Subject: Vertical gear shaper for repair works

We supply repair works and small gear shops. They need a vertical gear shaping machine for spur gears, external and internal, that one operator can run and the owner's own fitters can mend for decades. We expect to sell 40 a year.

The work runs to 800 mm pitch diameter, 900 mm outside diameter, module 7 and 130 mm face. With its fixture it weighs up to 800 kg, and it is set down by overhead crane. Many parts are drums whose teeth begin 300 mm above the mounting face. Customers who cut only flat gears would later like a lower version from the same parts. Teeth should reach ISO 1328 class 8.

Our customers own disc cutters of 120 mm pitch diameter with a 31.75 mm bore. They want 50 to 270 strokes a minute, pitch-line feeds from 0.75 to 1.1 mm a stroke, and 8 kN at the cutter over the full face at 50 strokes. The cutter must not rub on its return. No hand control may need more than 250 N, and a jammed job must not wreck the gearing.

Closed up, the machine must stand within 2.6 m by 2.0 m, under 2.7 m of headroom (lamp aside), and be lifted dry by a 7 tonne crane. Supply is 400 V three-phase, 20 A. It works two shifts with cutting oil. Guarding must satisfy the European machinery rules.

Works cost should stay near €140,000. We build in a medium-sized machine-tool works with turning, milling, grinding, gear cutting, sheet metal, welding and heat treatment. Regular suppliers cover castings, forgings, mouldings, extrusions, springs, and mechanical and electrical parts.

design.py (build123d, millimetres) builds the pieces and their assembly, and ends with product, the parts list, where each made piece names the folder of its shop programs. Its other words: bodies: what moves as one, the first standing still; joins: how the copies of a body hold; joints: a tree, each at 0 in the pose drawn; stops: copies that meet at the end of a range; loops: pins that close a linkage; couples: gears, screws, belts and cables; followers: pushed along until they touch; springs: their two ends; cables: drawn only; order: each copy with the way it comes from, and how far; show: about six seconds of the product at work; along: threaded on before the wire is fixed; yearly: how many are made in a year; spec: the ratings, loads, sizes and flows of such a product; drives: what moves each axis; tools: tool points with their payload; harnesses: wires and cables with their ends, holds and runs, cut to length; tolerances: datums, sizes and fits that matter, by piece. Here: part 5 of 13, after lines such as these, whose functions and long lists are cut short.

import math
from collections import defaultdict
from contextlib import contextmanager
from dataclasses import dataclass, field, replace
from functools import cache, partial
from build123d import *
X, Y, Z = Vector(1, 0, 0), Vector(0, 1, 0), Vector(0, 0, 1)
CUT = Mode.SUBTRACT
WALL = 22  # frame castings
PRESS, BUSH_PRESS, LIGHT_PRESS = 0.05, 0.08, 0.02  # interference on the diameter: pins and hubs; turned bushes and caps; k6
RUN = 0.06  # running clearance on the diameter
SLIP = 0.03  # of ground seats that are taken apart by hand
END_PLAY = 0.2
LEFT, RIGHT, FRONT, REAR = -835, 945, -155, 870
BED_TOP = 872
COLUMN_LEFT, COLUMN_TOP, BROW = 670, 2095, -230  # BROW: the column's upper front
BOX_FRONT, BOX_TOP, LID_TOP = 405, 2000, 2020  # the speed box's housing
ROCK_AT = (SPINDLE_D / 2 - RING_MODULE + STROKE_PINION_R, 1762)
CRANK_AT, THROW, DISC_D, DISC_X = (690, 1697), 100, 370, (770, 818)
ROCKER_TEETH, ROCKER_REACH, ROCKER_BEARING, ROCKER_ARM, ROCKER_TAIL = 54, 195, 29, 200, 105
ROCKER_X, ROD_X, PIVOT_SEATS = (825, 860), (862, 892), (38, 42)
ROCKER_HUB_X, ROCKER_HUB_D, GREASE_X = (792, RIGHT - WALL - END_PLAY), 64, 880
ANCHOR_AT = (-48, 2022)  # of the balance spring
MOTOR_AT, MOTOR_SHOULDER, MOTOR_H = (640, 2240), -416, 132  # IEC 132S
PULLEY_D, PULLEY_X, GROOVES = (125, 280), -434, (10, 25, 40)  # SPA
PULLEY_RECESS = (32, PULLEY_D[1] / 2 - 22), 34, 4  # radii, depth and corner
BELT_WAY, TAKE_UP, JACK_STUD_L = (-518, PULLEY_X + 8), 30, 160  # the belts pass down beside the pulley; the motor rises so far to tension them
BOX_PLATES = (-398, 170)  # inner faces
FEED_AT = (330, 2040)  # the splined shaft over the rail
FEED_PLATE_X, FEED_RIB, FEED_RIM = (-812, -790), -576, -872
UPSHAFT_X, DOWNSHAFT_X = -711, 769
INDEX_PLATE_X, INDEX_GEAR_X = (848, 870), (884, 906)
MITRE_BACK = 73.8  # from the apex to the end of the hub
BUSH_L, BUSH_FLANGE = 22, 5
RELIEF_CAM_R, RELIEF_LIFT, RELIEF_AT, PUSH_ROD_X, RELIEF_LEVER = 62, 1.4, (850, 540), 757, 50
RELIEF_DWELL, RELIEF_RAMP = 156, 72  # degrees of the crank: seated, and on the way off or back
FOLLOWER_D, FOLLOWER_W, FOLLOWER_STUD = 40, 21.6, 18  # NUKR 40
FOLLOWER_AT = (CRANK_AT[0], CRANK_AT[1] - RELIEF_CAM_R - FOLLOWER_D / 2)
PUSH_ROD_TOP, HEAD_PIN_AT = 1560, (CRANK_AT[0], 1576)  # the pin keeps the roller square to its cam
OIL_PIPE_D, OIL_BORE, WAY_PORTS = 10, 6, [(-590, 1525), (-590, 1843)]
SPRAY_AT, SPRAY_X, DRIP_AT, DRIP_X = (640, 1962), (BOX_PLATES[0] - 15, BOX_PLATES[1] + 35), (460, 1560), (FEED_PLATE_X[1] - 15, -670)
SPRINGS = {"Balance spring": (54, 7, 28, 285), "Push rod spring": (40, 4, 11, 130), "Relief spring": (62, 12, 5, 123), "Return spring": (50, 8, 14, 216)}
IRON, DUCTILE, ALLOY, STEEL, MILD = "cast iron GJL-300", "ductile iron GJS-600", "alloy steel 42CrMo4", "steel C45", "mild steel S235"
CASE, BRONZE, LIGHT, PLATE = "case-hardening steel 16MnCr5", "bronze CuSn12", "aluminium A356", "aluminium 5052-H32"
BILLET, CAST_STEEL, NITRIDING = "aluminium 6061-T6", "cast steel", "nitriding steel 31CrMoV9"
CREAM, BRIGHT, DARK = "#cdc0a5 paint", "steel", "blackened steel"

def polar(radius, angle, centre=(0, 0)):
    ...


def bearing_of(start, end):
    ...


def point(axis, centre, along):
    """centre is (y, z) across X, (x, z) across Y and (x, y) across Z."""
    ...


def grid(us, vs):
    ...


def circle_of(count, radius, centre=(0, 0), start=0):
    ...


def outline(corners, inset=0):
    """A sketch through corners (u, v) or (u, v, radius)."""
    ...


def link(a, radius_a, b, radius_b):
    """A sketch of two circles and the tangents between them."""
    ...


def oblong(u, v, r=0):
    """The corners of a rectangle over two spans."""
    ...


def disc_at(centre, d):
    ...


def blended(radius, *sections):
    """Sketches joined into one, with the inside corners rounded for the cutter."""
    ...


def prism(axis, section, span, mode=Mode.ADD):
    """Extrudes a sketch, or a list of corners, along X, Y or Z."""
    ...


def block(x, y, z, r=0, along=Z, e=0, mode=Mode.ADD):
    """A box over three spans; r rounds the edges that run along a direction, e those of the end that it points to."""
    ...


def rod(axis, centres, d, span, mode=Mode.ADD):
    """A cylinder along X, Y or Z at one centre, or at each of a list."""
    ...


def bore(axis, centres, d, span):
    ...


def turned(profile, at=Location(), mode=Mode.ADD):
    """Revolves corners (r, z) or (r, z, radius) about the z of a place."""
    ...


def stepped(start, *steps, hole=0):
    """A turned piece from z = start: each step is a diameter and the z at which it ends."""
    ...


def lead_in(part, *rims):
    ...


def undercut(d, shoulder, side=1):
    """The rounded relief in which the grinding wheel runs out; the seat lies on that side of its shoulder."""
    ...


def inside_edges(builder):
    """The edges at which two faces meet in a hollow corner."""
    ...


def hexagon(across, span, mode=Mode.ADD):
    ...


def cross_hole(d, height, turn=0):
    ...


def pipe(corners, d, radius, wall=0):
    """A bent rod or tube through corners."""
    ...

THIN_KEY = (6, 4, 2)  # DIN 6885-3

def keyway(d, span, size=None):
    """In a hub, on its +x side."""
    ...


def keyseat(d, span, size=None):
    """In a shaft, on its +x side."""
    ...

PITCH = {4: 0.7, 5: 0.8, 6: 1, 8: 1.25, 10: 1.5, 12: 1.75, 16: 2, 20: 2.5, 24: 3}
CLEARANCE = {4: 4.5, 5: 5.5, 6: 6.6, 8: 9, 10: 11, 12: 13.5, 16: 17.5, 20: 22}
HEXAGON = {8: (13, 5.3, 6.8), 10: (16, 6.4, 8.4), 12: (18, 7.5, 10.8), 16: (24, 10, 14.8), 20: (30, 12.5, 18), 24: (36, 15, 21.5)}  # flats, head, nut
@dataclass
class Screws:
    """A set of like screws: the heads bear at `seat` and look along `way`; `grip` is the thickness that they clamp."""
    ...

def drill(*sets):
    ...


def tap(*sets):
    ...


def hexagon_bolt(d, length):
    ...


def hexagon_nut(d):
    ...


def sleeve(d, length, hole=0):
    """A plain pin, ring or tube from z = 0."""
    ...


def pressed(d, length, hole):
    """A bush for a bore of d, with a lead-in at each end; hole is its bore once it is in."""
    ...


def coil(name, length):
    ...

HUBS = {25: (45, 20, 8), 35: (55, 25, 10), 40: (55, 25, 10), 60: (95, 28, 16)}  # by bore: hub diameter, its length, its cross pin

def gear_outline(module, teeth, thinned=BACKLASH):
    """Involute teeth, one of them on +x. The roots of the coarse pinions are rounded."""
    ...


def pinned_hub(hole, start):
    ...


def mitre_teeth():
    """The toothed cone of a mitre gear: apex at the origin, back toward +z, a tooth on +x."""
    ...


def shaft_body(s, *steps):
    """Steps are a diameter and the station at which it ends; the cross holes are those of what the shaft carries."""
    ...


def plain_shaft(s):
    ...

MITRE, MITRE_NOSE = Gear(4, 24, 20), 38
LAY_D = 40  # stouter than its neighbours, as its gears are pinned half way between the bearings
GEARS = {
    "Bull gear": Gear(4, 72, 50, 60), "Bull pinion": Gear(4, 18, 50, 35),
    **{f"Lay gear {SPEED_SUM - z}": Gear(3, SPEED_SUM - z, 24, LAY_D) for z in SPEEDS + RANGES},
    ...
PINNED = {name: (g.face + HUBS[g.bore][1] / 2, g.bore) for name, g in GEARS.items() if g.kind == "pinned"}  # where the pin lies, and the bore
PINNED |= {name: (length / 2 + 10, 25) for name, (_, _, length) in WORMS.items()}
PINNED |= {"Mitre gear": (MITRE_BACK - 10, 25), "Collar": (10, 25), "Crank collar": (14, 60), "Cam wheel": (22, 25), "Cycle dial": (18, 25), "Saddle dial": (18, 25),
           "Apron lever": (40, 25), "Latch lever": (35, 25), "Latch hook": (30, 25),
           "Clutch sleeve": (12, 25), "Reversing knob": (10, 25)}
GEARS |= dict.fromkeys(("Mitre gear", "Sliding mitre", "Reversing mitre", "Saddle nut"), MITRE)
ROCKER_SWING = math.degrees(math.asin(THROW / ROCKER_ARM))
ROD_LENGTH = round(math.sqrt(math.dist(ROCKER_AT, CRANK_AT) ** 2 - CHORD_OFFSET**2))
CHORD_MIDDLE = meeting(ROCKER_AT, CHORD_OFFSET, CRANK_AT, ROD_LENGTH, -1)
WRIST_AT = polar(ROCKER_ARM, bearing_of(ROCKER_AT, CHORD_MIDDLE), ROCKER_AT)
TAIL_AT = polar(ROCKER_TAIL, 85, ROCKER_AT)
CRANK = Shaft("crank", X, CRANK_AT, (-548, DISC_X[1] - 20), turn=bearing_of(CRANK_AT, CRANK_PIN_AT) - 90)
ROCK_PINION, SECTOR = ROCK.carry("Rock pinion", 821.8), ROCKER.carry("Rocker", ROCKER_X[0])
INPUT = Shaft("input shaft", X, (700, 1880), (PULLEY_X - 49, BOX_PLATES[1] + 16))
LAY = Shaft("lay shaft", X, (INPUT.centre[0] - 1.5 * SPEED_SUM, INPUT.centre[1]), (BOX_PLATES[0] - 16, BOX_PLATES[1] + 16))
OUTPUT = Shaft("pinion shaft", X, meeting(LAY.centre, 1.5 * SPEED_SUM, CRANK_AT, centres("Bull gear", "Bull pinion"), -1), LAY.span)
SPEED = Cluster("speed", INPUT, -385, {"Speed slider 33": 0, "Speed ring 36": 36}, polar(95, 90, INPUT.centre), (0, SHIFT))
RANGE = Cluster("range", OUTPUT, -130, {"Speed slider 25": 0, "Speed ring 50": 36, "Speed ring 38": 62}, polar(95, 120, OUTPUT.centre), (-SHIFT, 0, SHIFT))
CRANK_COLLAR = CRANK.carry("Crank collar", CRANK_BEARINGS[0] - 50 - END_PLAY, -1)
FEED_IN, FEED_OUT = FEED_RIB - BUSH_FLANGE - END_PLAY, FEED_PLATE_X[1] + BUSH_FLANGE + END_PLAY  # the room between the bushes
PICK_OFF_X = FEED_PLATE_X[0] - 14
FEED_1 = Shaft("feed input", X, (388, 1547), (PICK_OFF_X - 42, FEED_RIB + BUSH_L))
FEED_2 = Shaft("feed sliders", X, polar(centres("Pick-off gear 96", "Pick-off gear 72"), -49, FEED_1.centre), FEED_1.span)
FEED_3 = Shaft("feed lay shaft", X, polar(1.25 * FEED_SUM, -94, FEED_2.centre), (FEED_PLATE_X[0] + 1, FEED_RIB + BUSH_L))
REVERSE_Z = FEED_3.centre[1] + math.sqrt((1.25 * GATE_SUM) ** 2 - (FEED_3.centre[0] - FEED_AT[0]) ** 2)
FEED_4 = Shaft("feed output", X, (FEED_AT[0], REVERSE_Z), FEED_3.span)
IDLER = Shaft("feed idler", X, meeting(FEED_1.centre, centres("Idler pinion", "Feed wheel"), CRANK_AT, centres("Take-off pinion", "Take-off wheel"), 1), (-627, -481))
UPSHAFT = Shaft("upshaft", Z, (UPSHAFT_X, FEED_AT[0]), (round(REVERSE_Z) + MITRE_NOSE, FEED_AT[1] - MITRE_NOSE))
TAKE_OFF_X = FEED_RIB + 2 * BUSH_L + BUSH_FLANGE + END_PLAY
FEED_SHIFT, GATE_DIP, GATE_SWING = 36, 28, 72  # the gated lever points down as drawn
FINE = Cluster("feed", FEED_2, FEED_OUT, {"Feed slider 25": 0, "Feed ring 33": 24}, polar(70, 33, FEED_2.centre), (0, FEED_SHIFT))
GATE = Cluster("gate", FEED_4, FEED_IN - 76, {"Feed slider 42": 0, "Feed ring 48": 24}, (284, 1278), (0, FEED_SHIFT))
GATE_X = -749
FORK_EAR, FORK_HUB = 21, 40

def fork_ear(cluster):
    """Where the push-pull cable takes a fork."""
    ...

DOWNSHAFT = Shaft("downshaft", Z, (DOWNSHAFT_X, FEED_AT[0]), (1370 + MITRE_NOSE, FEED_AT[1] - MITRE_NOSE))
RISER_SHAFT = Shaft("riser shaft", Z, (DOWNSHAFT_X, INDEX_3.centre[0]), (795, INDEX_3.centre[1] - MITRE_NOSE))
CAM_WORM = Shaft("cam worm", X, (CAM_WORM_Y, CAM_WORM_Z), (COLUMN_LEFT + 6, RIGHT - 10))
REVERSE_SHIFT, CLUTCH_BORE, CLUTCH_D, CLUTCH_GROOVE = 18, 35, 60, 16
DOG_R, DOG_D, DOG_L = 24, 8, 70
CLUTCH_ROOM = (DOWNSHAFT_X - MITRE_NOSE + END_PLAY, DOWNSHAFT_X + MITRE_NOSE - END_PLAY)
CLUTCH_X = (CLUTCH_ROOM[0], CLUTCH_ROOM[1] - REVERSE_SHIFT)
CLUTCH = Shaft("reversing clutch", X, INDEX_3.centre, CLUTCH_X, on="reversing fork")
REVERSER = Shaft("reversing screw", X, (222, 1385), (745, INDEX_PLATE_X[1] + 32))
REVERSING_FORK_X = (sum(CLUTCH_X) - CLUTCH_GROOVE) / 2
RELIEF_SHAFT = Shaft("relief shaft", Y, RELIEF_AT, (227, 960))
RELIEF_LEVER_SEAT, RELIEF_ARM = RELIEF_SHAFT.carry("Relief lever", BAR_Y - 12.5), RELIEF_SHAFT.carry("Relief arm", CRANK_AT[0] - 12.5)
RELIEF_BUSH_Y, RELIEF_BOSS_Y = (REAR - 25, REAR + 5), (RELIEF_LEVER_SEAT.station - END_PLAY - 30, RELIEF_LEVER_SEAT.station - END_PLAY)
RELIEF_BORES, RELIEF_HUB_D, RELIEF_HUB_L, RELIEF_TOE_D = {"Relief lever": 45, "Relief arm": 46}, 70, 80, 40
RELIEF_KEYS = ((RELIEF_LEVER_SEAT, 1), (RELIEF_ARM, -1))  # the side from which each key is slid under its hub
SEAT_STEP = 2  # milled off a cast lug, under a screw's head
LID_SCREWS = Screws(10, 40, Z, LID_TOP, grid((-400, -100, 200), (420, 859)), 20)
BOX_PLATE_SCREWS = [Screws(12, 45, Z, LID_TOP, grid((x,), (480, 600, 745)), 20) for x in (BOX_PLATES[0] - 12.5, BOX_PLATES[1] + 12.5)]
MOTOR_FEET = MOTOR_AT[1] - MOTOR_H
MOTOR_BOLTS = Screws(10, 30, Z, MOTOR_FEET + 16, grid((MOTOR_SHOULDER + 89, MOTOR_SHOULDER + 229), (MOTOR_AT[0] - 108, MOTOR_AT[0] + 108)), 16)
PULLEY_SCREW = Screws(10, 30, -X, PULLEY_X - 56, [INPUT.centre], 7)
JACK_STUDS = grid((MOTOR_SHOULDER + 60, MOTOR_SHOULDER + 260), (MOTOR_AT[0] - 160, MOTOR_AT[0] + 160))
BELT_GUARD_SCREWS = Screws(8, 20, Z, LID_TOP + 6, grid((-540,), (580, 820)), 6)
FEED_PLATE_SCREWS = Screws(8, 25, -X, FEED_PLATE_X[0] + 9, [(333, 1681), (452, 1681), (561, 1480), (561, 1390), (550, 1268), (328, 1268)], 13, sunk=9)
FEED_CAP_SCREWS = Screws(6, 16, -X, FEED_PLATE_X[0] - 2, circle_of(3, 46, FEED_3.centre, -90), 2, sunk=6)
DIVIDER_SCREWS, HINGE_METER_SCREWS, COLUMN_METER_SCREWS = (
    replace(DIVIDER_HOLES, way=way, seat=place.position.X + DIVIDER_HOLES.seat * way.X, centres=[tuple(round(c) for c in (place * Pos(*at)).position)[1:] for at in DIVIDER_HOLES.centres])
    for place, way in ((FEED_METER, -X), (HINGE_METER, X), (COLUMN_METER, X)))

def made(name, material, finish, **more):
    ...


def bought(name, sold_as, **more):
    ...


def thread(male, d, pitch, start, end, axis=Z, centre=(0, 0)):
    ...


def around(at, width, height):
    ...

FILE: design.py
@made("Relief shaft", STEEL, BRIGHT)
def make_relief_shaft():
    """Thick between its arms, as all that it twists or bends is lost to the relief."""
    (lever, arm), (small, large) = (RELIEF_LEVER_SEAT.station, RELIEF_ARM.station), RELIEF_BORES.values()
    with BuildPart() as shaft:
        shaft_body(RELIEF_SHAFT, (40 - RUN, lever), (small + LIGHT_PRESS, lever + RELIEF_HUB_L), (large - 0.2, arm), (large + LIGHT_PRESS, arm + RELIEF_HUB_L),
                   (47.5, RELIEF_BUSH_Y[0] - END_PLAY), (40 - RUN, RELIEF_BUSH_Y[1]), (25, RELIEF_SHAFT.span[1]))
        for s, side in RELIEF_KEYS:
            middle = s.station + RELIEF_HUB_L * (1 + side) / 2
            keyseat(RELIEF_BORES[s.piece], RELIEF_SHAFT.local(middle + side * 2 - RELIEF_HUB_L - 1, middle + side * 2 + RELIEF_HUB_L + 1))
    return shaft.part


@made("Riser shaft", STEEL, BRIGHT)
def make_riser_shaft():
    return plain_shaft(RISER_SHAFT)


@made("Idler shaft", STEEL, BRIGHT)
def make_idler_shaft():
    return plain_shaft(IDLER)


@made("Feed lay shaft", STEEL, BRIGHT)
def make_feed_lay_shaft():
    return plain_shaft(FEED_3)


@made("Cam worm shaft", STEEL, BRIGHT)
def make_cam_worm_shaft():
    return plain_shaft(CAM_WORM)


@made("Downshaft", STEEL, BRIGHT)
def make_downshaft():
    return plain_shaft(DOWNSHAFT)


@made("Upshaft", STEEL, BRIGHT)
def make_upshaft():
    return plain_shaft(UPSHAFT)


# Stroke drive
CAM_X = (745.2, DISC_X[0])
TEE_W, TEE_DEPTHS, TEE_END = 46, (19, 8), -16
PULLER_HOLES = circle_of(4, 120, start=45)  # M12 in the disc, for a puller and an eye bolt
CAM_SCREWS = Screws(10, 30, -Z, 11, circle_of(4, 46, start=45), CAM_X[1] - CAM_X[0] - 11, sunk=11)
THROW_TICKS, THROW_SCALE = 17, (-50, -38)
THROW_SCREW_AT, THROW_BLOCK_X, THROW_THREAD = (22, 14), (138, 152), (-36, 131)  # beside the slot and over the disc's face; along the slot
THROW_BLOCK_SCREWS = Screws(6, 25, Z, 17, grid((sum(THROW_BLOCK_X) / 2,), (-29, 40)), 17, sunk=7)
EYE_REACH, ROD_SCREW_GAP = 115, 70  # from an eye's centre to its end, and to the end of the screw in it


@made("Crankshaft", ALLOY, BRIGHT)
def make_crankshaft():
    """Necked under the box pulley, where the belts pass."""
    with BuildPart() as shaft:
        shaft_body(CRANK, (25 - RUN, TAKE_OFF_X + 25), (40, CRANK_COLLAR.station - HUBS[60][1] - 4), (60 - RUN, CAM_X[0]), (60 + PRESS, CRANK.span[1]))
        keyseat(60, CRANK.local(CAM_X[0] + 2, CAM_X[0] + 52))
    return shaft.part


def cam_outline(*lobes):
    """Dwells (radius, from angle, to angle), joined by smooth ramps."""
    with BuildSketch(mode=Mode.PRIVATE) as cam:
        with BuildLine():
            for (r, start, end), (next_r, next_start, _) in zip(lobes, [*lobes[1:], lobes[0]]):
                CenterArc((0, 0), r, start, end - start)
                ramp = (next_start - end) % 360
                Spline(*[polar(r + (next_r - r) * (1 - math.cos(math.pi * k / 8)) / 2, end + ramp * k / 8) for k in range(9)],
                       tangents=[polar(1, end + 90), polar(1, next_start + 90)])
        make_face()
    return cam.sketch


@made("Relief cam", "tool steel O1", DARK)
def make_relief_cam():
    """Screwed to the crank disc, whose hub it makes twice as long."""
    cut = 180 - bearing_of(CHORD_MIDDLE, CRANK_AT)  # faces the push rod half way between the dead centres
    start, end = cut - RELIEF_DWELL / 2, cut + RELIEF_DWELL / 2
    with BuildPart() as cam:
        prism(Z, cam_outline((RELIEF_CAM_R, start, end), (RELIEF_CAM_R - RELIEF_LIFT, end + RELIEF_RAMP, start + 360 - RELIEF_RAMP)), (0, CAM_X[1] - CAM_X[0]))
        Hole(30)
        keyway(60, (0, 30))
        drill(CAM_SCREWS)
    return cam.part


@made("Crank disc", DUCTILE, DARK)
def make_crank_disc():
    """The pin slides in the T-slot to set the stroke; the scale beside it reads 10 of stroke a tick."""
    width = DISC_X[1] - DISC_X[0]
    with BuildPart() as disc:
        stepped(0, (DISC_D, width))
        bore(Z, (0, 0), 60, (0, width - TEE_DEPTHS[0]))
        keyway(60, (0, width - TEE_DEPTHS[0]))
        block((-25, DISC_D), (-15, 15), (width - TEE_DEPTHS[0], width), 7.5, mode=CUT)
        prism(Z, link((TEE_END, 0), TEE_W / 2, (DISC_D, 0), TEE_W / 2), [width - depth for depth in TEE_DEPTHS], CUT)
        bore(Z, (THROW + 29, 0), 8, (0, width))
        bore(Z, PULLER_HOLES, 12, (0, width))
        tap(replace(THROW_BLOCK_SCREWS, seat=width + THROW_BLOCK_SCREWS.seat), cam_screws := replace(CAM_SCREWS, seat=-CAM_SCREWS.grip))
        with Locations(*[(*at, cam_screws.seat + cam_screws.length + 3 * PITCH[10]) for at in cam_screws.centres]):  # the drill's point
            Cone(4.25, 0, 2.6, align=(Align.CENTER, Align.CENTER, Align.MIN), mode=CUT)
        with Locations(*[(THROW * k / (THROW_TICKS - 1), sum(THROW_SCALE) / 2, width) for k in range(THROW_TICKS)]):
            Box(0.6, THROW_SCALE[1] - THROW_SCALE[0], 0.6, mode=CUT)
    return disc.part


@made("Crank nut", ALLOY, DARK)
def make_crank_nut():
    with BuildPart() as tee:
        block((-25, 25), (0.5 - TEE_W / 2, TEE_W / 2 - 0.5), (END_PLAY - TEE_DEPTHS[0], -TEE_DEPTHS[1]), 10)
        block((-25, 25), (-14.95, 14.95), (-TEE_DEPTHS[1], -1), 8)
        bore(Z, (0, 0), 20, (-19, 0))
    return tee.part


@made("Crank pin", ALLOY, BRIGHT, threads=[thread(False, 12, 1.75, -22, 22, X, THROW_SCREW_AT)])
def make_crank_pin():
    length = ROD_X[1] - DISC_X[1] + END_PLAY
    with BuildPart() as pin:
        stepped(0, (70, ROD_X[0] - DISC_X[1] - END_PLAY), (40 - RUN, length), hole=20.5)
        lead_in(pin, (40 - RUN, length))
        undercut(40 - RUN, ROD_X[0] - DISC_X[1] - END_PLAY)
        bore(X, THROW_SCREW_AT, 12, (-40, 40))
    return pin.part


@made("Throw screw", STEEL, DARK, threads=[thread(True, 12, 1.75, THROW_THREAD[0], THROW_THREAD[1] - 3)])
def make_throw_screw():
    """Draws the slackened crank pin along the slot; z runs outward from the crank's axis."""
    with BuildPart() as screw:
        stepped(THROW_THREAD[0], (12, THROW_THREAD[1] + 3), (18, THROW_BLOCK_X[0] - END_PLAY), (10, THROW_BLOCK_X[1] + END_PLAY))
        lead_in(screw, (12, THROW_THREAD[0]))
        hexagon(16, (THROW_BLOCK_X[1] + END_PLAY, THROW_BLOCK_X[1] + 10))
    return screw.part


@made("Throw block", STEEL, DARK)
def make_throw_block():
    """Straddles the neck of the throw screw."""
    with BuildPart() as fork:
        block(THROW_BLOCK_X, (-38, 49), (0, 24))
        prism(X, link(THROW_SCREW_AT, 5.1, (THROW_SCREW_AT[0], -10), 5.1), THROW_BLOCK_X, CUT)
        drill(THROW_BLOCK_SCREWS)
    return fork.part


@made("Thick washer", STEEL, DARK)
def make_thick_washer():
    return sleeve(50, 9, 20.5)


EYE_D, EYE_FLAT = 68, 33


def rod_eye(side):
    """A grease nipple stands on that side, over the hole in the bush."""
    width = ROD_X[1] - ROD_X[0]
    with BuildPart() as eye:
        prism(Z, blended(20, disc_at((0, 0), EYE_D), oblong((0, EYE_REACH), (-20, 20))), (0, width))
        block((-15, 15), sorted((side * EYE_FLAT, side * EYE_D)), (0, width), mode=CUT)
        bore(Z, (0, 0), 48, (0, width))
        bore(X, (0, width / 2), 20, (42, EYE_REACH))
        bore(Y, (0, width / 2), 6, (0, side * EYE_FLAT))
    return eye.part


EYE_THREAD = thread(False, 20, 2.5, EYE_REACH, 46, X, (0, (ROD_X[1] - ROD_X[0]) / 2))
ROD_SCREW_L = ROD_LENGTH - 2 * ROD_SCREW_GAP


@made("Crank eye", STEEL, DARK, threads=[EYE_THREAD])
def make_crank_eye():
    return rod_eye(-1)


@made("Wrist eye", STEEL, DARK, threads=[EYE_THREAD | {"left": True}])
def make_wrist_eye():
    return rod_eye(1)


@made("Rod screw", ALLOY, DARK, threads=[thread(True, 20, 2.5, 0, 92), thread(True, 20, 2.5, ROD_SCREW_L, ROD_SCREW_L - 92) | {"left": True}])
def make_rod_screw():
    """A turnbuckle between the eyes: each end screws 20 in or out, which sets strokes to 100 as much as 30 higher or lower; longer ones have what is left of the spindle's travel."""
    with BuildPart() as screw:
        stepped(0, (20, 100), (28, ROD_SCREW_L - 100), (20, ROD_SCREW_L))
        lead_in(screw, (20, 0), (20, ROD_SCREW_L))
        for k in (-1, 1):  # for a tommy bar
            cross_hole(8.5, ROD_SCREW_L / 2 + 12 * k, 45 + 45 * k)
    return screw.part


@bought("Left-hand nut", "hexagon nut M20, left-hand thread, class 8", material=STEEL, finish=DARK, grams=70, threads=[thread(False, 20, PITCH[20], 0, HEXAGON[20][2]) | {"left": True}])
def make_left_hand_nut():
    """Locks the turnbuckle at the wrist eye."""
    return hexagon_nut(20)


@made("Rod bush", BRONZE, "bronze")
def make_rod_bush():
    """In the rod's eyes, grease comes through the hole on +x, and goes round in the groove."""
    width = ROD_X[1] - ROD_X[0]
    with BuildPart() as bush:
        add(pressed(48, width, 40))
        turned(oblong((19, 21), (width / 2 - 2.5, width / 2 + 2.5)), mode=CUT)
        bore(X, (0, width / 2), 4, (0, 25))
    return bush.part


def headed_pin(d, seat_length, free, head, tight=PRESS, journal=0):
    """Pressed in below z = 0; what turns on it has the free length."""
    journal = journal or d + 2 - RUN
    with BuildPart() as pin:
        stepped(-seat_length, (d + tight, 0), (journal, free), (head, free + 5))
        lead_in(pin, (d + tight, -seat_length), (head, free + 5))
        undercut(d + tight, 0, -1)
        undercut(journal, free, -1)
    return pin.part


@made("Wrist pin", CASE, BRIGHT)
def make_wrist_pin():
    with BuildPart() as pin:
        stepped(ROCKER_X[0] - ROCKER_X[1], (38 + PRESS, 0), (40 - RUN, ROD_X[1] - ROCKER_X[1] - 3))
    return pin.part


@made("Rocker", ALLOY, DARK)
def make_rocker():
    wrist, tail, pinion = (tuple(Plane(SECTOR.place).to_local_coords(point(X, at, 0)))[:2] for at in (WRIST_AT, TAIL_AT, ROCK_AT))
    middle, width = bearing_of((0, 0), pinion), (0, ROCKER_X[1] - ROCKER_X[0])
    first, last = ((round((middle + side * (ROCKER_SWING + 12)) * ROCKER_TEETH / 360 - 0.5) + 0.5) * 360 / ROCKER_TEETH for side in (-1, 1))
    with BuildPart() as rocker:
        prism(Z, gear_outline(GEARS["Rocker"].module, ROCKER_TEETH), width)
        prism(Z, [(0, 0), polar(200, first), polar(200, middle), polar(200, last)], width, Mode.INTERSECT)
        prism(Z, blended(15, link((0, 0), 54, wrist, 32), link((0, 0), 44, tail, 16)), width)
        for at, d in (((0, 0), ROCKER_HUB_D), (wrist, 38), (tail, SPRING_PIN_D)):
            bore(Z, at, d, width)
    return rocker.part


@made("Rocker pivot", CASE, BRIGHT)
def make_rocker_pivot():
    length, (left, right) = RIGHT - COLUMN_LEFT - 5, (d + PRESS for d in PIVOT_SEATS)
    with BuildPart() as pivot:
        stepped(0, (left, WALL - 5), (40 - RUN, length - WALL), (right, length))
        lead_in(pivot, (left, 0), (right, length))
    return pivot.part


@made("Pivot spacer", MILD, DARK)
def make_pivot_spacer():
    return sleeve(50, ROCKER_HUB_X[0] - COLUMN_LEFT - WALL - END_PLAY, 41)


@made("Rocker hub", STEEL, DARK)
def make_rocker_hub():
    """Pressed into the rocker. Rod and sector both work between its two bushes, which so bear 8 MPa; the room between them holds grease."""
    shoulder, seat, length = (x - ROCKER_HUB_X[0] for x in (*ROCKER_X, ROCKER_HUB_X[1]))
    with BuildPart() as hub:
        stepped(0, (ROCKER_HUB_D + 8, shoulder), (ROCKER_HUB_D + BUSH_PRESS, seat), (ROCKER_HUB_D - 1, length), hole=48)
        lead_in(hub, (48, 0), (48, length))
        bore(Y, (0, GREASE_X - ROCKER_HUB_X[0]), 6, (-ROCKER_HUB_D, 0))  # the nipple looks at the crank door
    return hub.part


GREASE_NIPPLE_D = 6  # thread, major diameter
GREASE_NIPPLE_DEEP = 5.5  # length of the thread
GREASE_NIPPLE_AF = 7  # hexagon, across flats
GREASE_NIPPLE_BODY = 3  # height of the hexagon
GREASE_NIPPLE_ANGLE = 0  # the head's lean from the thread's axis
GREASE_NIPPLE_Z = 3  # height at which the head's axis leaves the thread's
GREASE_NIPPLE_OUT = 0  # along the head's axis to its foot
GREASE_NIPPLE_HEAD = 6.5  # diameter of the head's bead, which the coupler grips


@bought("Grease nipple", "grease nipple M6, DIN 71412 A, straight", material=MILD, finish="zinc steel", grams=3, threads=[thread(True, 6, PITCH[6], 0, -GREASE_NIPPLE_DEEP)])
def make_grease_nipple_nipple():
    lean = math.radians(GREASE_NIPPLE_ANGLE)
    along = (math.sin(lean), 0, math.cos(lean))
    with BuildPart() as nipple:
        Cylinder(GREASE_NIPPLE_D / 2, GREASE_NIPPLE_DEEP, align=(Align.CENTER, Align.CENTER, Align.MAX))
        chamfer(nipple.edges().group_by(Axis.Z)[0], 0.6)
        with BuildSketch():
            RegularPolygon(GREASE_NIPPLE_AF / 2, 6, major_radius=False, rotation=30)  # a flat faces +x
        extrude(amount=GREASE_NIPPLE_BODY)
        with BuildSketch(Plane(origin=(0, 0, GREASE_NIPPLE_Z), x_dir=(along[2], 0, -along[0]), z_dir=(0, -1, 0))):  # half the head
            f = GREASE_NIPPLE_OUT
            Polygon((0, 0), (3, 0), (3, f), (2.45, f + 1.4), (2.45, f + 2.8), (GREASE_NIPPLE_HEAD / 2, f + 3.8), (GREASE_NIPPLE_HEAD / 2, f + 4.9), (1.6, f + 7.5), (0, f + 7.5), align=None)
        revolve(axis=Axis((0, 0, GREASE_NIPPLE_Z), along))
        with Locations(Plane(origin=(0, 0, GREASE_NIPPLE_Z), x_dir=(along[2], 0, -along[0]), z_dir=along).offset(GREASE_NIPPLE_OUT + 7.5)):
            Cylinder(1, 1, mode=Mode.SUBTRACT)
            with Locations((0, 0, -0.9)):
                Sphere(0.9)  # the ball that closes it
        with Locations((0, 0, -GREASE_NIPPLE_DEEP)):
            Cylinder(1.25, GREASE_NIPPLE_DEEP + GREASE_NIPPLE_Z, align=(Align.CENTER, Align.CENTER, Align.MIN), mode=Mode.SUBTRACT)
    return nipple.part


def hook_groove(d, height):
    turned([(d / 2 + 1, height - 6), (d / 2 - HOOK_GROOVE, height - 3), (d / 2 - HOOK_GROOVE, height + 3), (d / 2 + 1, height + 6)], mode=CUT)


@made("Spring pin", STEEL, DARK)
def make_spring_pin():
    groove = BALANCE_X - ROCKER_X[0]
    with BuildPart() as pin:
        stepped(0, (SPRING_PIN_D + PRESS, groove + 12))
        lead_in(pin, (SPRING_PIN_D + PRESS, 0))
        hook_groove(SPRING_PIN_D, groove)
    return pin.part


@made("Spring anchor", STEEL, CREAM)
def make_spring_anchor():
    with BuildPart() as anchor:
        stepped(COLUMN_LEFT + 6 - RIGHT, (20 + PRESS, 0), (70, 8), (40, 14))
        hook_groove(20, BALANCE_X - RIGHT)
    return anchor.part


BALANCE_X, SPRING_PIN_D, HOOK_GROOVE, LOOP_D = ROCKER_X[1] + 28, 16, 1.5, 28
BALANCE_ENDS = [point(X, polar((d + SPRINGS["Balance spring"][1]) / 2 - HOOK_GROOVE, bearing_of(b, a), a), BALANCE_X)
                for a, b, d in ((ANCHOR_AT, TAIL_AT, 20), (TAIL_AT, ANCHOR_AT, SPRING_PIN_D))]


@made("Balance spring", "spring steel", DARK)
def make_balance_spring():
    """Pulls the rocker's tail with 700 N at mid stroke, and so carries three quarters of the spindle's weight.
    Its end coils are coned down to small loops, which bend with 630 MPa at the most, 41% of the wire's strength.
    """
    (outside, wire, _, _), length = SPRINGS["Balance spring"], (BALANCE_ENDS[1] - BALANCE_ENDS[0]).length
    neck, cone = (LOOP_D + wire) / 2, (LOOP_D - wire / 2, LOOP_D + 2.5 * wire)
    skin = [(neck, cone[0]), (outside / 2, cone[1]), (outside / 2, length - cone[1]), (neck, length - cone[0])]
    with BuildPart() as spring:
        turned([*skin, *((r - wire, z) for r, z in reversed(skin))])
        with Locations(*[Pos(0, 0, z) * Rot(90, 0, 0) for z in (LOOP_D / 2, length - LOOP_D / 2)]):
            Torus(LOOP_D / 2, wire / 2)
        block(*around((0, 0), 2 * outside, 2 * outside), (0, length), mode=Mode.INTERSECT)
    return spring.part


ROLLER_HEAD_X = (716, PUSH_ROD_X - FOLLOWER_W / 2, PUSH_ROD_X + 11)  # its back, the follower's seat, and its toe
ROLLER_HEAD_SCREW = Screws(10, 40, Z, PUSH_ROD_TOP + 20, [(PUSH_ROD_X, CRANK_AT[0])], 20, sunk=11)
FOLLOWER_SOLD_AS = "stud cam follower NUKR 40, two full rows of cylindrical rollers, 24 kN"


@made("Roller head", STEEL, DARK, threads=[thread(False, FOLLOWER_STUD, 1.5, *ROLLER_HEAD_X[1::-1], X, FOLLOWER_AT)])
def make_roller_head():
    """Carries the follower over the push rod's axis; its slot rides on a pin in the column's wall."""
    (back, seat, toe), y, foot = ROLLER_HEAD_X, CRANK_AT[0], ROLLER_HEAD_SCREW.seat + ROLLER_HEAD_SCREW.sunk
    with BuildPart() as head:
        prism(Y, [(back, PUSH_ROD_TOP), (toe, PUSH_ROD_TOP), (toe, foot), (seat, foot), (seat, FOLLOWER_AT[1] + 17), (back, FOLLOWER_AT[1] + 17)], (y - 20, y + 20))
        prism(X, link((y, HEAD_PIN_AT[1] - 4), 5.05, (y, HEAD_PIN_AT[1] + 3), 5.05), (back, back + 14), CUT)
        bore(X, FOLLOWER_AT, FOLLOWER_STUD, (back, seat))
        drill(ROLLER_HEAD_SCREW)
    return head.part


@bought("Follower stud", FOLLOWER_SOLD_AS, material="bearing steel 100Cr6", finish=BRIGHT, grams=130, threads=[thread(True, FOLLOWER_STUD, 1.5, 0, -36.4)])
def make_follower_stud():
    with BuildPart() as stud:
        stepped(-36.4, (FOLLOWER_STUD, 0), (32, 0.7), (26, FOLLOWER_W - 0.7), (32, FOLLOWER_W))
        hexagon(8, (FOLLOWER_W - 6, FOLLOWER_W), CUT)
    return stud.part


@bought("Follower roller", FOLLOWER_SOLD_AS, material="bearing steel 100Cr6", finish=BRIGHT, grams=115)
def make_follower_roller():
    with BuildPart() as roller:
        stepped(0.8, (FOLLOWER_D, FOLLOWER_W - 0.8), hole=26.06)
    return roller.part


PUSH_ROD_L, PUSH_ROD_TAP = PUSH_ROD_TOP - RELIEF_AT[1] - 15, 25


@made("Push rod", ALLOY, BRIGHT, threads=[thread(False, 10, PITCH[10], PUSH_ROD_L, PUSH_ROD_L - PUSH_ROD_TAP)])
def make_push_rod():
    with BuildPart() as push_rod:
        stepped(0, (25 - RUN, PUSH_ROD_L - 55), (22, PUSH_ROD_L))
        bore(Z, (0, 0), 10, (PUSH_ROD_L - PUSH_ROD_TAP, PUSH_ROD_L))
        cross_hole(8, BED_TOP + PUSH_SPRING + 10 - RELIEF_AT[1] - 15)
    return push_rod.part


PUSH_SPRING = 100


@made("Push rod spring", "spring steel", DARK)
def make_push_rod_spring():
    """Holds the rod up to its cam with 150 N."""
    return coil("Push rod spring", PUSH_SPRING)


def short_lever(name, end, radius, toe, toe_d):
    """Tight on its seat and keyed for 750 N m; a set screw bears on the key."""
    with BuildPart() as lever:
        prism(Z, blended(10, link((0, 0), RELIEF_HUB_D / 2 + 1.5, end, radius), disc_at(toe, toe_d)), (0, 25))
        stepped(25, (RELIEF_HUB_D, RELIEF_HUB_L))
        bore(Z, (0, 0), RELIEF_BORES[name], (0, RELIEF_HUB_L))
        keyway(RELIEF_BORES[name], (0, RELIEF_HUB_L))
        bore(X, (0, RELIEF_HUB_L - 25), 8, (0, RELIEF_HUB_D))
    return lever.part


@made("Relief arm", ALLOY, DARK)
def make_relief_arm():
    return short_lever("Relief arm", (-4, PUSH_ROD_X - RELIEF_AT[0]), 10, (0, PUSH_ROD_X - RELIEF_AT[0]), 30)


@made("Relief lever", ALLOY, DARK)
def make_relief_lever():
    return short_lever("Relief lever", (RELIEF_LEVER - 2, 11), 7, (RELIEF_LEVER, 0), RELIEF_TOE_D)


@bought("Bolt M20x100", "hexagon bolt M20x100, class 12.9", material=ALLOY, finish=DARK, grams=320, threads=[thread(True, 20, PITCH[20], 0, -100)])
def make_hard_bolt():
    """Its head is hard enough to bear the relief lever's toe."""
    return hexagon_bolt(20, 100)


@made("Relief spring", "spring steel", DARK)
def make_relief_spring():
    """Backs the apron off with 7.7 kN. Under the heaviest work friction takes 3.3 kN, and inertia 4.3 at the top speed."""
    return coil("Relief spring", 100)

# Speed box
@made("Speed box lid", IRON, CREAM)
def make_speed_box_lid():
    with BuildPart() as lid:
        block((-565, 245), (BOX_FRONT, REAR), (BOX_TOP, LID_TOP), 12)
        block(BELT_WAY, (548, 850), (BOX_TOP, LID_TOP), 10, mode=CUT)
        bore(Z, JACK_STUDS, 16, (BOX_TOP, LID_TOP))
        drill(LID_SCREWS, *BOX_PLATE_SCREWS)
        tap(BELT_GUARD_SCREWS)
    return lid.part


def bearing_plate(side):
    face, way = BOX_PLATES[side], 2 * side - 1
    depth = lambda d: sorted((face, face + way * d))
    shafts = [s.centre for s in (INPUT, LAY, OUTPUT)]
    with BuildPart() as plate:
        prism(X, [(452, BOX_TOP), (452, 1830), (495, 1738, 20), (590, 1738, 20), (640, 1800), (765, 1820, 30), (765, BOX_TOP)], depth(25))
        bore(X, shafts, 62, depth(16))  # 6206
        bore(X, shafts, 52, depth(25))
        bore(X, [SPEED.rod, RANGE.rod], SHIFT_ROD_D if side else SHIFT_SPIGOT[0], depth(17))
        bore(X, SPRAY_AT, OIL_PIPE_D + 0.1, SPRAY_X)
        if side:
            bore(X, [fork_ear(SPEED), fork_ear(RANGE)], 10, depth(25))
        tap(BOX_PLATE_SCREWS[side])
    return plate.part


@made("Left bearing plate", MILD, DARK)
def make_left_bearing_plate():
    return bearing_plate(0)


@made("Right bearing plate", MILD, DARK)
def make_right_bearing_plate():
    return bearing_plate(1)


@bought("Bearing outer", "BEARING 6206")
def make_bearing_outer():
    with BuildPart() as ring:
        stepped(0, (62, 16), hole=40.4)
        bore(Z, (0, 0), 46.2, (4.95, 11.05))
    return ring.part


@bought("Bearing inner", "BEARING 6206")
def make_bearing_inner():
    with BuildPart() as ring:
        stepped(0, (40.2, 5), (46, 11), (40.2, 16), hole=30)
    return ring.part


def feather(cluster):
    """Where the key begins that a cluster slides on, and its length."""
    length = cluster.seats[-1].station - cluster.station + cluster.detents[-1] - cluster.detents[0]
    return cluster.station + cluster.detents[0] + 6, next(size for size in (63, 180) if size > length)


def speed_shaft(s, cluster=None):
    pulley_seat = [(30 - SLIP, BOX_PLATES[0] - 18)] if s is INPUT else []
    with BuildPart() as shaft:
        shaft_body(s, *pulley_seat, (30.01, BOX_PLATES[0]), ((LAY_D if s is LAY else 35) - RUN, BOX_PLATES[1]), (30.01, s.span[1]))
        if cluster:
            start, length = feather(cluster)
            keyseat(35, s.local(start, start + length))
        if s is INPUT:
            keyseat(30, (4, 44))
            bore(Z, (0, 0), PULLEY_SCREW.d, (0, 31))
    return shaft.part


@made("Input shaft", ALLOY, BRIGHT, threads=[thread(False, PULLEY_SCREW.d, PITCH[PULLEY_SCREW.d], 0, 27)])
def make_input_shaft():
    return speed_shaft(INPUT, SPEED)


@made("Lay shaft", ALLOY, BRIGHT)
def make_lay_shaft():
    return speed_shaft(LAY)


@made("Pinion shaft", ALLOY, BRIGHT)
def make_pinion_shaft():
    return speed_shaft(OUTPUT, RANGE)


SHIFT_ROD_D, SHIFT_SPIGOT, DETENT_DEPTH = 16, (14, 15), 1.2
SHIFT_RODS = {"speed": (BOX_PLATES[0] - 15, BOX_PLATES[1] + 15), "range": (BOX_PLATES[0] - 15, BOX_PLATES[1] + 15),
              "feed": (FEED_PLATE_X[1] - 15, FEED_RIB + 15), "gate": (FEED_PLATE_X[1], FEED_RIB + 15)}
ROD_PIECES = {"speed": "Speed shift rod", "range": "Speed shift rod", "feed": "Feed shift rod", "gate": "Gate shift rod"}
DETENT_X = {**{c.name: c.fork_x + 26 for c in (SPEED, RANGE, FINE)}, "gate": GATE.fork_x - 50}


def jaw_sizes(cluster):
    """From the rod to the shaft, the jaw's bore, and its two faces."""
    slider = GEARS[cluster.seats[0].piece]
    return math.dist(cluster.rod, cluster.shaft.centre), slider.bore + 21, (END_PLAY, slider.face / 2 - END_PLAY)


def fork_jaw(cluster, *roots):
    """On its rod at the origin; the jaw lies in the cluster's groove, on +x. Each root is a centre and a radius."""
    reach, groove_d, width = jaw_sizes(cluster)
    for root in roots:
        prism(Z, link(*root, (reach, 0), groove_d / 2 + 9.5), width)
    bore(Z, (reach, 0), groove_d, width)
    block((reach, 2 * reach), (-reach, reach), width, mode=CUT)


def shift_fork(cluster):
    ears = [((0, side * FORK_EAR), 8) for side in (-1, 1)]
    with BuildPart() as fork:
        fork_jaw(cluster, ((0, 0), 14), *ears)
        for ear in ears:
            prism(Z, link((0, 0), 14, *ear), (END_PLAY, FORK_HUB))
        bore(Z, (0, 0), SHIFT_ROD_D, (0, FORK_HUB))
        bore(Z, (0, FORK_EAR), 6, (0, FORK_HUB))
        bore(Y, (0, DETENT_X[cluster.name] - cluster.fork_x), 10, (-30, 0))
    return fork.part


def shift_rod(cluster, *others):
    """A V groove takes the detent's ball at each gear; the end that goes in first is pressed."""
    (start, end), r, (spigot, length) = SHIFT_RODS[cluster.name], (SHIFT_ROD_D - RUN) / 2, SHIFT_SPIGOT
    shoulder = end - start - length if cluster is GATE else 0
    grooves = [corner for c in (cluster, *others) for move in c.detents for z in [DETENT_X[c.name] + move - start] for corner in ((r, z - 2.5), (r - 2.5, z), (r, z + 2.5))]
    with BuildPart() as shaft:
        turned([(0, 0), (r, 0), *grooves, (r, end - start), (0, end - start)])
        turned(oblong(((spigot + LIGHT_PRESS) / 2, r), (shoulder, shoulder + length)), mode=CUT)
    return shaft.part


@made("Speed fork", "bronze CuAl10", "bronze")
def make_speed_fork():
    return shift_fork(SPEED)


@made("Speed shift rod", STEEL, BRIGHT)
def make_speed_shift_rod():
    """Both rods of the speed box are alike: each has the grooves for both forks."""
    return shift_rod(SPEED, RANGE)


PLUNGER = "sprung ball detent M10 x 19, 20 to 40 N"


@bought("Detent", PLUNGER, material=MILD, finish=DARK, grams=9, threads=[thread(True, 10, 1.5, -19, 0)])
def make_detent():
    with BuildPart() as body:
        turned([(0, -19), (5, -19), (5, 0), (2.96, 0), (2.96, -0.3), (3.05, -0.3), (3.05, -12), (0, -12)])
        block((-5, 5), (-0.8, 0.8), (-19, -17), mode=CUT)
    return body.part


@bought("Detent ball", PLUNGER, material="hardened steel", finish=BRIGHT, grams=1)
def make_detent_ball():
    with BuildPart() as ball:
        Sphere(3)
    return ball.part


def belt_section(radius, z):
    """SPA, about the datum radius."""
    return [(radius - 7.25, z - 3.28), (radius + 2.75, z - 6.34), (radius + 2.75, z + 6.34), (radius - 7.25, z + 3.28)]


def pulley(d, hole):
    r = d / 2
    grooves = [corner for z in GROOVES for corner in ((r + 2.75, z - 6.35), (r - 11, z - 2.15), (r - 11, z + 2.15), (r + 2.75, z + 6.35))]
    with BuildPart() as wheel:
        turned([(hole / 2, 0), (r + 2.75, 0), *grooves, (r + 2.75, 50), (hole / 2, 50)])
        if d > 200:
            radii, depth, corner = PULLEY_RECESS
            turned([*((radius, 50 - depth, corner) for radius in radii), *((radius, 50) for radius in reversed(radii))], mode=CUT)
        keyway(hole, (0, 50))
    return wheel.part


@made("Motor pulley", "cast iron", DARK)
def make_motor_pulley():
    """A set screw under the middle belt bears on the key."""
    wheel = pulley(PULLEY_D[0], 38)
    with BuildPart() as tapped:
        add(wheel)
        bore(X, (0, GROOVES[1]), 8, (20, PULLEY_D[0]))
    return tapped.part


@made("Pulley spacer", STEEL, DARK)
def make_pulley_spacer():
    """From the bearing's inner ring to the pulley."""
    return sleeve(38, BOX_PLATES[0] - 16 - PULLEY_X, 30.2)


@made("Pulley washer", STEEL, DARK)
def make_pulley_washer():
    return sleeve(48, 6, CLEARANCE[PULLEY_SCREW.d])


@made("Box pulley", "cast iron", DARK)
def make_box_pulley():
    return pulley(PULLEY_D[1], 30)


@bought("Belt", "V-belt SPA 1382", material="rubber", finish="black rubber", grams=165, flexible=True)
def make_belt():
    """The motor's pulley is at the origin, the other on +x."""
    path = link((0, 0), PULLEY_D[0] / 2, (math.dist(MOTOR_AT, INPUT.centre), 0), PULLEY_D[1] / 2).wire()
    run = path.edges().filter_by(GeomType.LINE).sort_by(Axis.Y)[-1]
    start = min(run.vertices(), key=lambda v: v.X).center()
    with BuildPart() as belt:
        sweep(outline(belt_section(PULLEY_D[0] / 2, 0)).moved(Rot(0, 0, bearing_of((0, 0), tuple(start))) * Plane.XZ.location).faces(), path)
    return belt.part


MOTOR_ENTRY = (-20, 190)
MAIN_MOTOR = "two-speed IEC foot motor 132 B3, 5.5/3.7 kW, 1450/960 rpm, 400 V, terminal box with pole switch at the side"


@bought("Main motor", MAIN_MOTOR, material="aluminium", finish=CREAM, grams=29800, threads=[thread(False, 20, 1.5, -250, -242, Z, MOTOR_ENTRY)])
def make_main_motor():
    """z = 0 is the shaft's shoulder; x is up."""
    with BuildPart() as motor:
        turned([(19.1, -1), (50, -1), (55, -12), (120, -14, 20), (120, -270), (129, -270), (129, -385, 42), (0, -385), (0, -300), (19.1, -300),
                (19.1, -242), (58, -242), (58, -78), (19.1, -78)])
        with Locations((0, 0, -158)), PolarLocations(123, 28):
            Box(12, 5, 220)
        for side in (-1, 1):
            block((-MOTOR_H, 16 - MOTOR_H), sorted((side * 66, side * 125)), (-247, -71))
            block((-MOTOR_H, -80), sorted((side * 66, side * 86)), (-247, -71))
        block((-60, 60), (110, 225), (-250, -130), 16, Y, 10)
        bore(Z, MOTOR_ENTRY, 20, (-250, -210))
        vent = outline([polar(22, 9), polar(82, 3), polar(84, 18), polar(82, 33), polar(22, 27)])
        with BuildSketch(Plane.XY.offset(-385)), PolarLocations(0, 10):  # air grille
            add(vent)
        extrude(amount=25, mode=CUT)
        bore(X, grid((-108, 108), (-89, -229)), 12, (-MOTOR_H, 16 - MOTOR_H))
        bore(X, grid((-108, 108), (-89, -229)), 36, (16 - MOTOR_H, -70))
    return motor.part


@bought("Main motor shaft", MAIN_MOTOR, material=STEEL, finish=BRIGHT, grams=12200)
def make_main_motor_shaft():
    with BuildPart() as shaft:
        stepped(-299, (38, -241.8), (114, -78.2), (38, 0), (38 - SLIP, 80))
        block((0, 22), (-5, 5), (5, 75))
    return shaft.part


@made("Motor plate", MILD, CREAM)
def make_motor_plate():
    with BuildPart() as plate:
        block((MOTOR_SHOULDER + 30, MOTOR_SHOULDER + 290), (MOTOR_AT[0] - 185, MOTOR_AT[0] + 185), (MOTOR_FEET - 20, MOTOR_FEET), 20)
        bore(Z, JACK_STUDS, CLEARANCE[16], (MOTOR_FEET - 20, MOTOR_FEET))
        tap(MOTOR_BOLTS)
    return plate.part


@bought("Jack stud", f"ROD M16x{JACK_STUD_L}")
def make_jack_stud():
    with BuildPart() as stud:
        stepped(-JACK_STUD_L, (16, 0))
    return stud.part


def belt_guard_casting():
    section = [(535, LID_TOP), (920, LID_TOP), (920, 2050, 15), (848, 2125, 15), (800, 2125, 15), (730, 2347, 70), (550, 2347, 70)]
    across = (BELT_WAY[0] - 6, BELT_WAY[1] + 6)
    with BuildPart(mode=Mode.PRIVATE) as guard:
        prism(X, section, across)
        block(across, (REAR + 1, 920), (1790, LID_TOP))
        block((-555, across[0]), (560, 840), (LID_TOP, BELT_GUARD_SCREWS.seat + SEAT_STEP))
        prism(X, outline([(534, LID_TOP - 20), (920, LID_TOP - 20), *section[2:]], 6), (across[0] + 6, across[1] - 6), CUT)
        block((across[0] + 6, across[1] - 6), (REAR, 914), (1796, LID_TOP), mode=CUT)
        prism(X, link((MOTOR_AT[0], 1990), 26, (MOTOR_AT[0], MOTOR_AT[1] + TAKE_UP), 26), (across[1] - 6, across[1]), CUT)
    return guard.part


@made("Belt guard", LIGHT, CREAM)
def make_belt_guard():
    with BuildPart() as guard:
        add(belt_guard_casting())
        block((-555, -530), (560, 840), BELT_GUARD_SCREWS.span(0, -SEAT_STEP), mode=CUT)
        drill(BELT_GUARD_SCREWS)
    return guard.part


# Feed box
JACK_HOLES = [(392, 1681), (463, 1263)]  # screws put in here push the feed plate off its seat


@made("Feed plate", IRON, CREAM, threads=[thread(False, 8, PITCH[8], *FEED_PLATE_X, X, at) for at in JACK_HOLES])
def make_feed_plate():
    lug = REVERSE_Z + 74 + BUSH_FLANGE
    with BuildPart() as plate:
        prism(X, [(302, 1255, 5), (572, 1255, 5), (572, 1522, 40), (478, 1527), (478, 1698, 35), (318, 1698, 5), (318, 1490), (302, 1475)], FEED_PLATE_X)
        block((FEED_PLATE_X[0] + 5, UPSHAFT_X + 28), (FEED_AT[0] - 26, FEED_AT[0] + 26), (lug, lug + BUSH_L), 12)
        bore(X, [s.centre for s in (FEED_1, FEED_2, FEED_3, FEED_4)], 35, FEED_PLATE_X)
        bore(X, FINE.rod, SHIFT_SPIGOT[0], (FEED_PLATE_X[1] - 16, FEED_PLATE_X[1]))
        bore(X, DRIP_AT, OIL_PIPE_D + 0.1, DRIP_X)
        bore(X, (FEED_AT[0] - 3, REVERSE_Z + 64), 18, FEED_PLATE_X)
        bore(Z, UPSHAFT.centre, 35, (lug, lug + BUSH_L))
        bore(X, JACK_HOLES, 8, FEED_PLATE_X)
        bore(X, (513, 1288), 18, FEED_PLATE_X)  # oil returns here
        drill(FEED_PLATE_SCREWS)
        tap(FEED_CAP_SCREWS, DIVIDER_SCREWS)
    return plate.part


def pick_off_shaft(s, *middle):
    with BuildPart() as shaft:
        shaft_body(s, (20, PICK_OFF_X - 19), (20 - RUN, PICK_OFF_X), *middle, (25 - RUN, s.span[1]))
        keyseat(20, s.local(PICK_OFF_X - 18, PICK_OFF_X - 2))
        if middle:
            start, length = feather(FINE)
            keyseat(30, s.local(start, start + length))
    return shaft.part


@made("Feed input shaft", STEEL, BRIGHT, threads=[thread(True, 20, 2.5, 0, 23)])
def make_feed_input_shaft():
    return pick_off_shaft(FEED_1)


@made("Feed slider shaft", STEEL, BRIGHT, threads=[thread(True, 20, 2.5, 0, 23)])
def make_feed_slider_shaft():
    return pick_off_shaft(FEED_2, (25 - RUN, FEED_OUT), (30 - RUN, FEED_OUT + 80), (25 - RUN, FEED_IN - 30), (30 - RUN, FEED_IN))


@made("Feed output shaft", STEEL, BRIGHT)
def make_feed_output_shaft():
    start, length = feather(GATE)
    with BuildPart() as shaft:
        shaft_body(FEED_4, (25 - RUN, GATE.station - 4), (30 - RUN, FEED_IN), (25 - RUN, FEED_4.span[1]))
        keyseat(30, FEED_4.local(start, start + length))
    return shaft.part


@made("Feed fork", "bronze CuAl10", "bronze")
def make_feed_fork():
    return shift_fork(FINE)


@made("Feed shift rod", STEEL, BRIGHT)
def make_feed_shift_rod():
    return shift_rod(FINE)


@made("Gate shift rod", STEEL, BRIGHT)
def make_gate_shift_rod():
    return shift_rod(GATE)


GATE_TAIL, GATE_ANCHOR = 30, (0, -57)  # the cable's end on the lever, and its sheath's on the fork
GATE_BEND, GATE_LEVER_Z = polar(75, 90 + GATE_DIP), GATE_X - GATE.fork_x


def gate_fork_casting():
    lever = GATE_LEVER_Z
    with BuildPart() as fork:
        fork_jaw(GATE, ((0, 0), 14))
        stepped(lever - 18, (28, 1))
        block((0, 25), (-8, 8), (lever - 18, lever + 18))
        prism(Z, [(25, 0), (25, -15), (10, GATE_ANCHOR[1] - 10, 8), (-10, GATE_ANCHOR[1] - 10, 8), (-10, GATE_ANCHOR[1] + 10), (15, -12), (15, 0)], (lever - 8, lever + 8))
        rod(Y, (0, DETENT_X["gate"] - GATE.fork_x), 18, (-29, 0))
        fillet(inside_edges(fork).filter_by(GeomType.BSPLINE), 1.5)
        block((-15, 15), (-15, 15), (lever - 8 - END_PLAY, lever + 8 + END_PLAY), mode=CUT)
    return fork.part


@made("Gate fork", "bronze CuAl10", "bronze")
def make_gate_fork():
    """Carries the feed lever, which slides it across the gate."""
    casting = gate_fork_casting()
    with BuildPart() as fork:
        add(casting)
        bore(Z, (0, 0), SHIFT_ROD_D, (GATE_LEVER_Z - 18, FORK_HUB))
        bore(Y, (0, DETENT_X["gate"] - GATE.fork_x), 10, (-30, 0))
        with Locations(GATE_ANCHOR):
            cross_hole(10, GATE_LEVER_Z, -bearing_of(GATE.rod, FEED_4.centre))
    return fork.part


@made("Feed lever", CAST_STEEL, DARK, threads=[thread(True, 12, 1.75, 112, 130, Y, (GATE_BEND[0], 0))])
def make_feed_lever():
    tail = polar(GATE_TAIL, 180 + GATE_SWING / 2)
    with BuildPart() as lever:
        stepped(-8, (28, 8))
        prism(Z, link((0, 0), 11, tail, 7), (-5, 5))
        pipe([(0, 0, 0), (*GATE_BEND, 0), (GATE_BEND[0], 130, 0)], 12, 30)
        fillet(inside_edges(lever).filter_by(GeomType.BSPLINE), 1.5)
        bore(Z, (0, 0), SHIFT_ROD_D, (-8, 8))
        bore(Z, tail, 6, (-8, 8))
    return lever.part


# Index gears and depth feed
@made("Reversing mitre", "bronze CuAl10", "bronze")
def make_reversing_mitre():
    with BuildPart() as gear:
        add(mitre_teeth())
        bore(Z, (0, 0), MITRE.bore, (0, MITRE_BACK))
        bore(Z, circle_of(6, DOG_R), DOG_D + 0.2, (0, MITRE_BACK))
    return gear.part


CLUTCH_KEY = (20, 36)  # where it begins on the sleeve, and its length


@made("Clutch sleeve", STEEL, BRIGHT)
def make_clutch_sleeve():
    """Keeps the two mitres apart; the clutch slides on its feather, which stands on +y."""
    (start, length), (width, _, depth) = CLUTCH_KEY, THIN_KEY
    with BuildPart() as spacer:
        stepped(0, (CLUTCH_BORE - RUN, CLUTCH_ROOM[1] - CLUTCH_ROOM[0]), hole=MITRE.bore)
        cross_hole(HUBS[25][2], PINNED["Clutch sleeve"][0])
        prism(Y, link((0, start + width / 2), width / 2, (0, start + length - width / 2), width / 2), (CLUTCH_BORE / 2 - depth, CLUTCH_BORE), CUT)
    return spacer.part


DOGS = circle_of(3, DOG_R, start=60)


@made("Reversing clutch", ALLOY, DARK)
def make_reversing_clutch():
    """Three pins pass through it, and are its dogs at both ends."""
    end, groove = (CLUTCH_X[1] - CLUTCH_X[0]) / 2, CLUTCH_GROOVE / 2
    with BuildPart() as clutch:
        stepped(-end, (CLUTCH_D, -groove - 5), (CLUTCH_D + 12, -groove), (CLUTCH_D, groove), (CLUTCH_D + 12, groove + 5), (CLUTCH_D, end), hole=CLUTCH_BORE)
        keyway(CLUTCH_BORE, (-end, end), THIN_KEY)
        bore(Z, DOGS, DOG_D, (-end, end))
    return clutch.part


@made("Reversing fork", "bronze CuAl10", "bronze", threads=[thread(False, 16, PITCH[16], END_PLAY, CLUTCH_GROOVE - END_PLAY)])
def make_reversing_fork():
    reach, width = math.dist(REVERSER.centre, CLUTCH.centre), (END_PLAY, CLUTCH_GROOVE - END_PLAY)
    with BuildPart() as fork:
        prism(Z, blended(12, link((0, 0), 16, (reach, 0), 16), disc_at((reach, 0), CLUTCH_D + 24)), width)
        bore(Z, (reach, 0), CLUTCH_D + 0.4, width)
        block((reach, 2 * reach), (-reach, reach), width, mode=CUT)
        bore(Z, (0, 0), 16, width)
    return fork.part


@made("Reversing screw", STEEL, BRIGHT, threads=[thread(True, 16, PITCH[16], 0, *REVERSER.local(REVERSING_FORK_X + REVERSE_SHIFT + 30))])
def make_reversing_screw():
    with BuildPart() as screw:
        shaft_body(REVERSER, (16, REVERSING_FORK_X + REVERSE_SHIFT + 34), (20, INDEX_PLATE_X[0] - 8), (32, INDEX_PLATE_X[0] - END_PLAY), (25 - RUN, REVERSER.span[1]))
    return screw.part


@made("Reversing knob", STEEL, DARK)
def make_reversing_knob():
    with BuildPart() as knob:
        stepped(HUBS[25][1], (66, 32))
        bore(Z, circle_of(6, 38, start=30), 22, (HUBS[25][1], 32))
        pinned_hub(25, 0)
    return knob.part
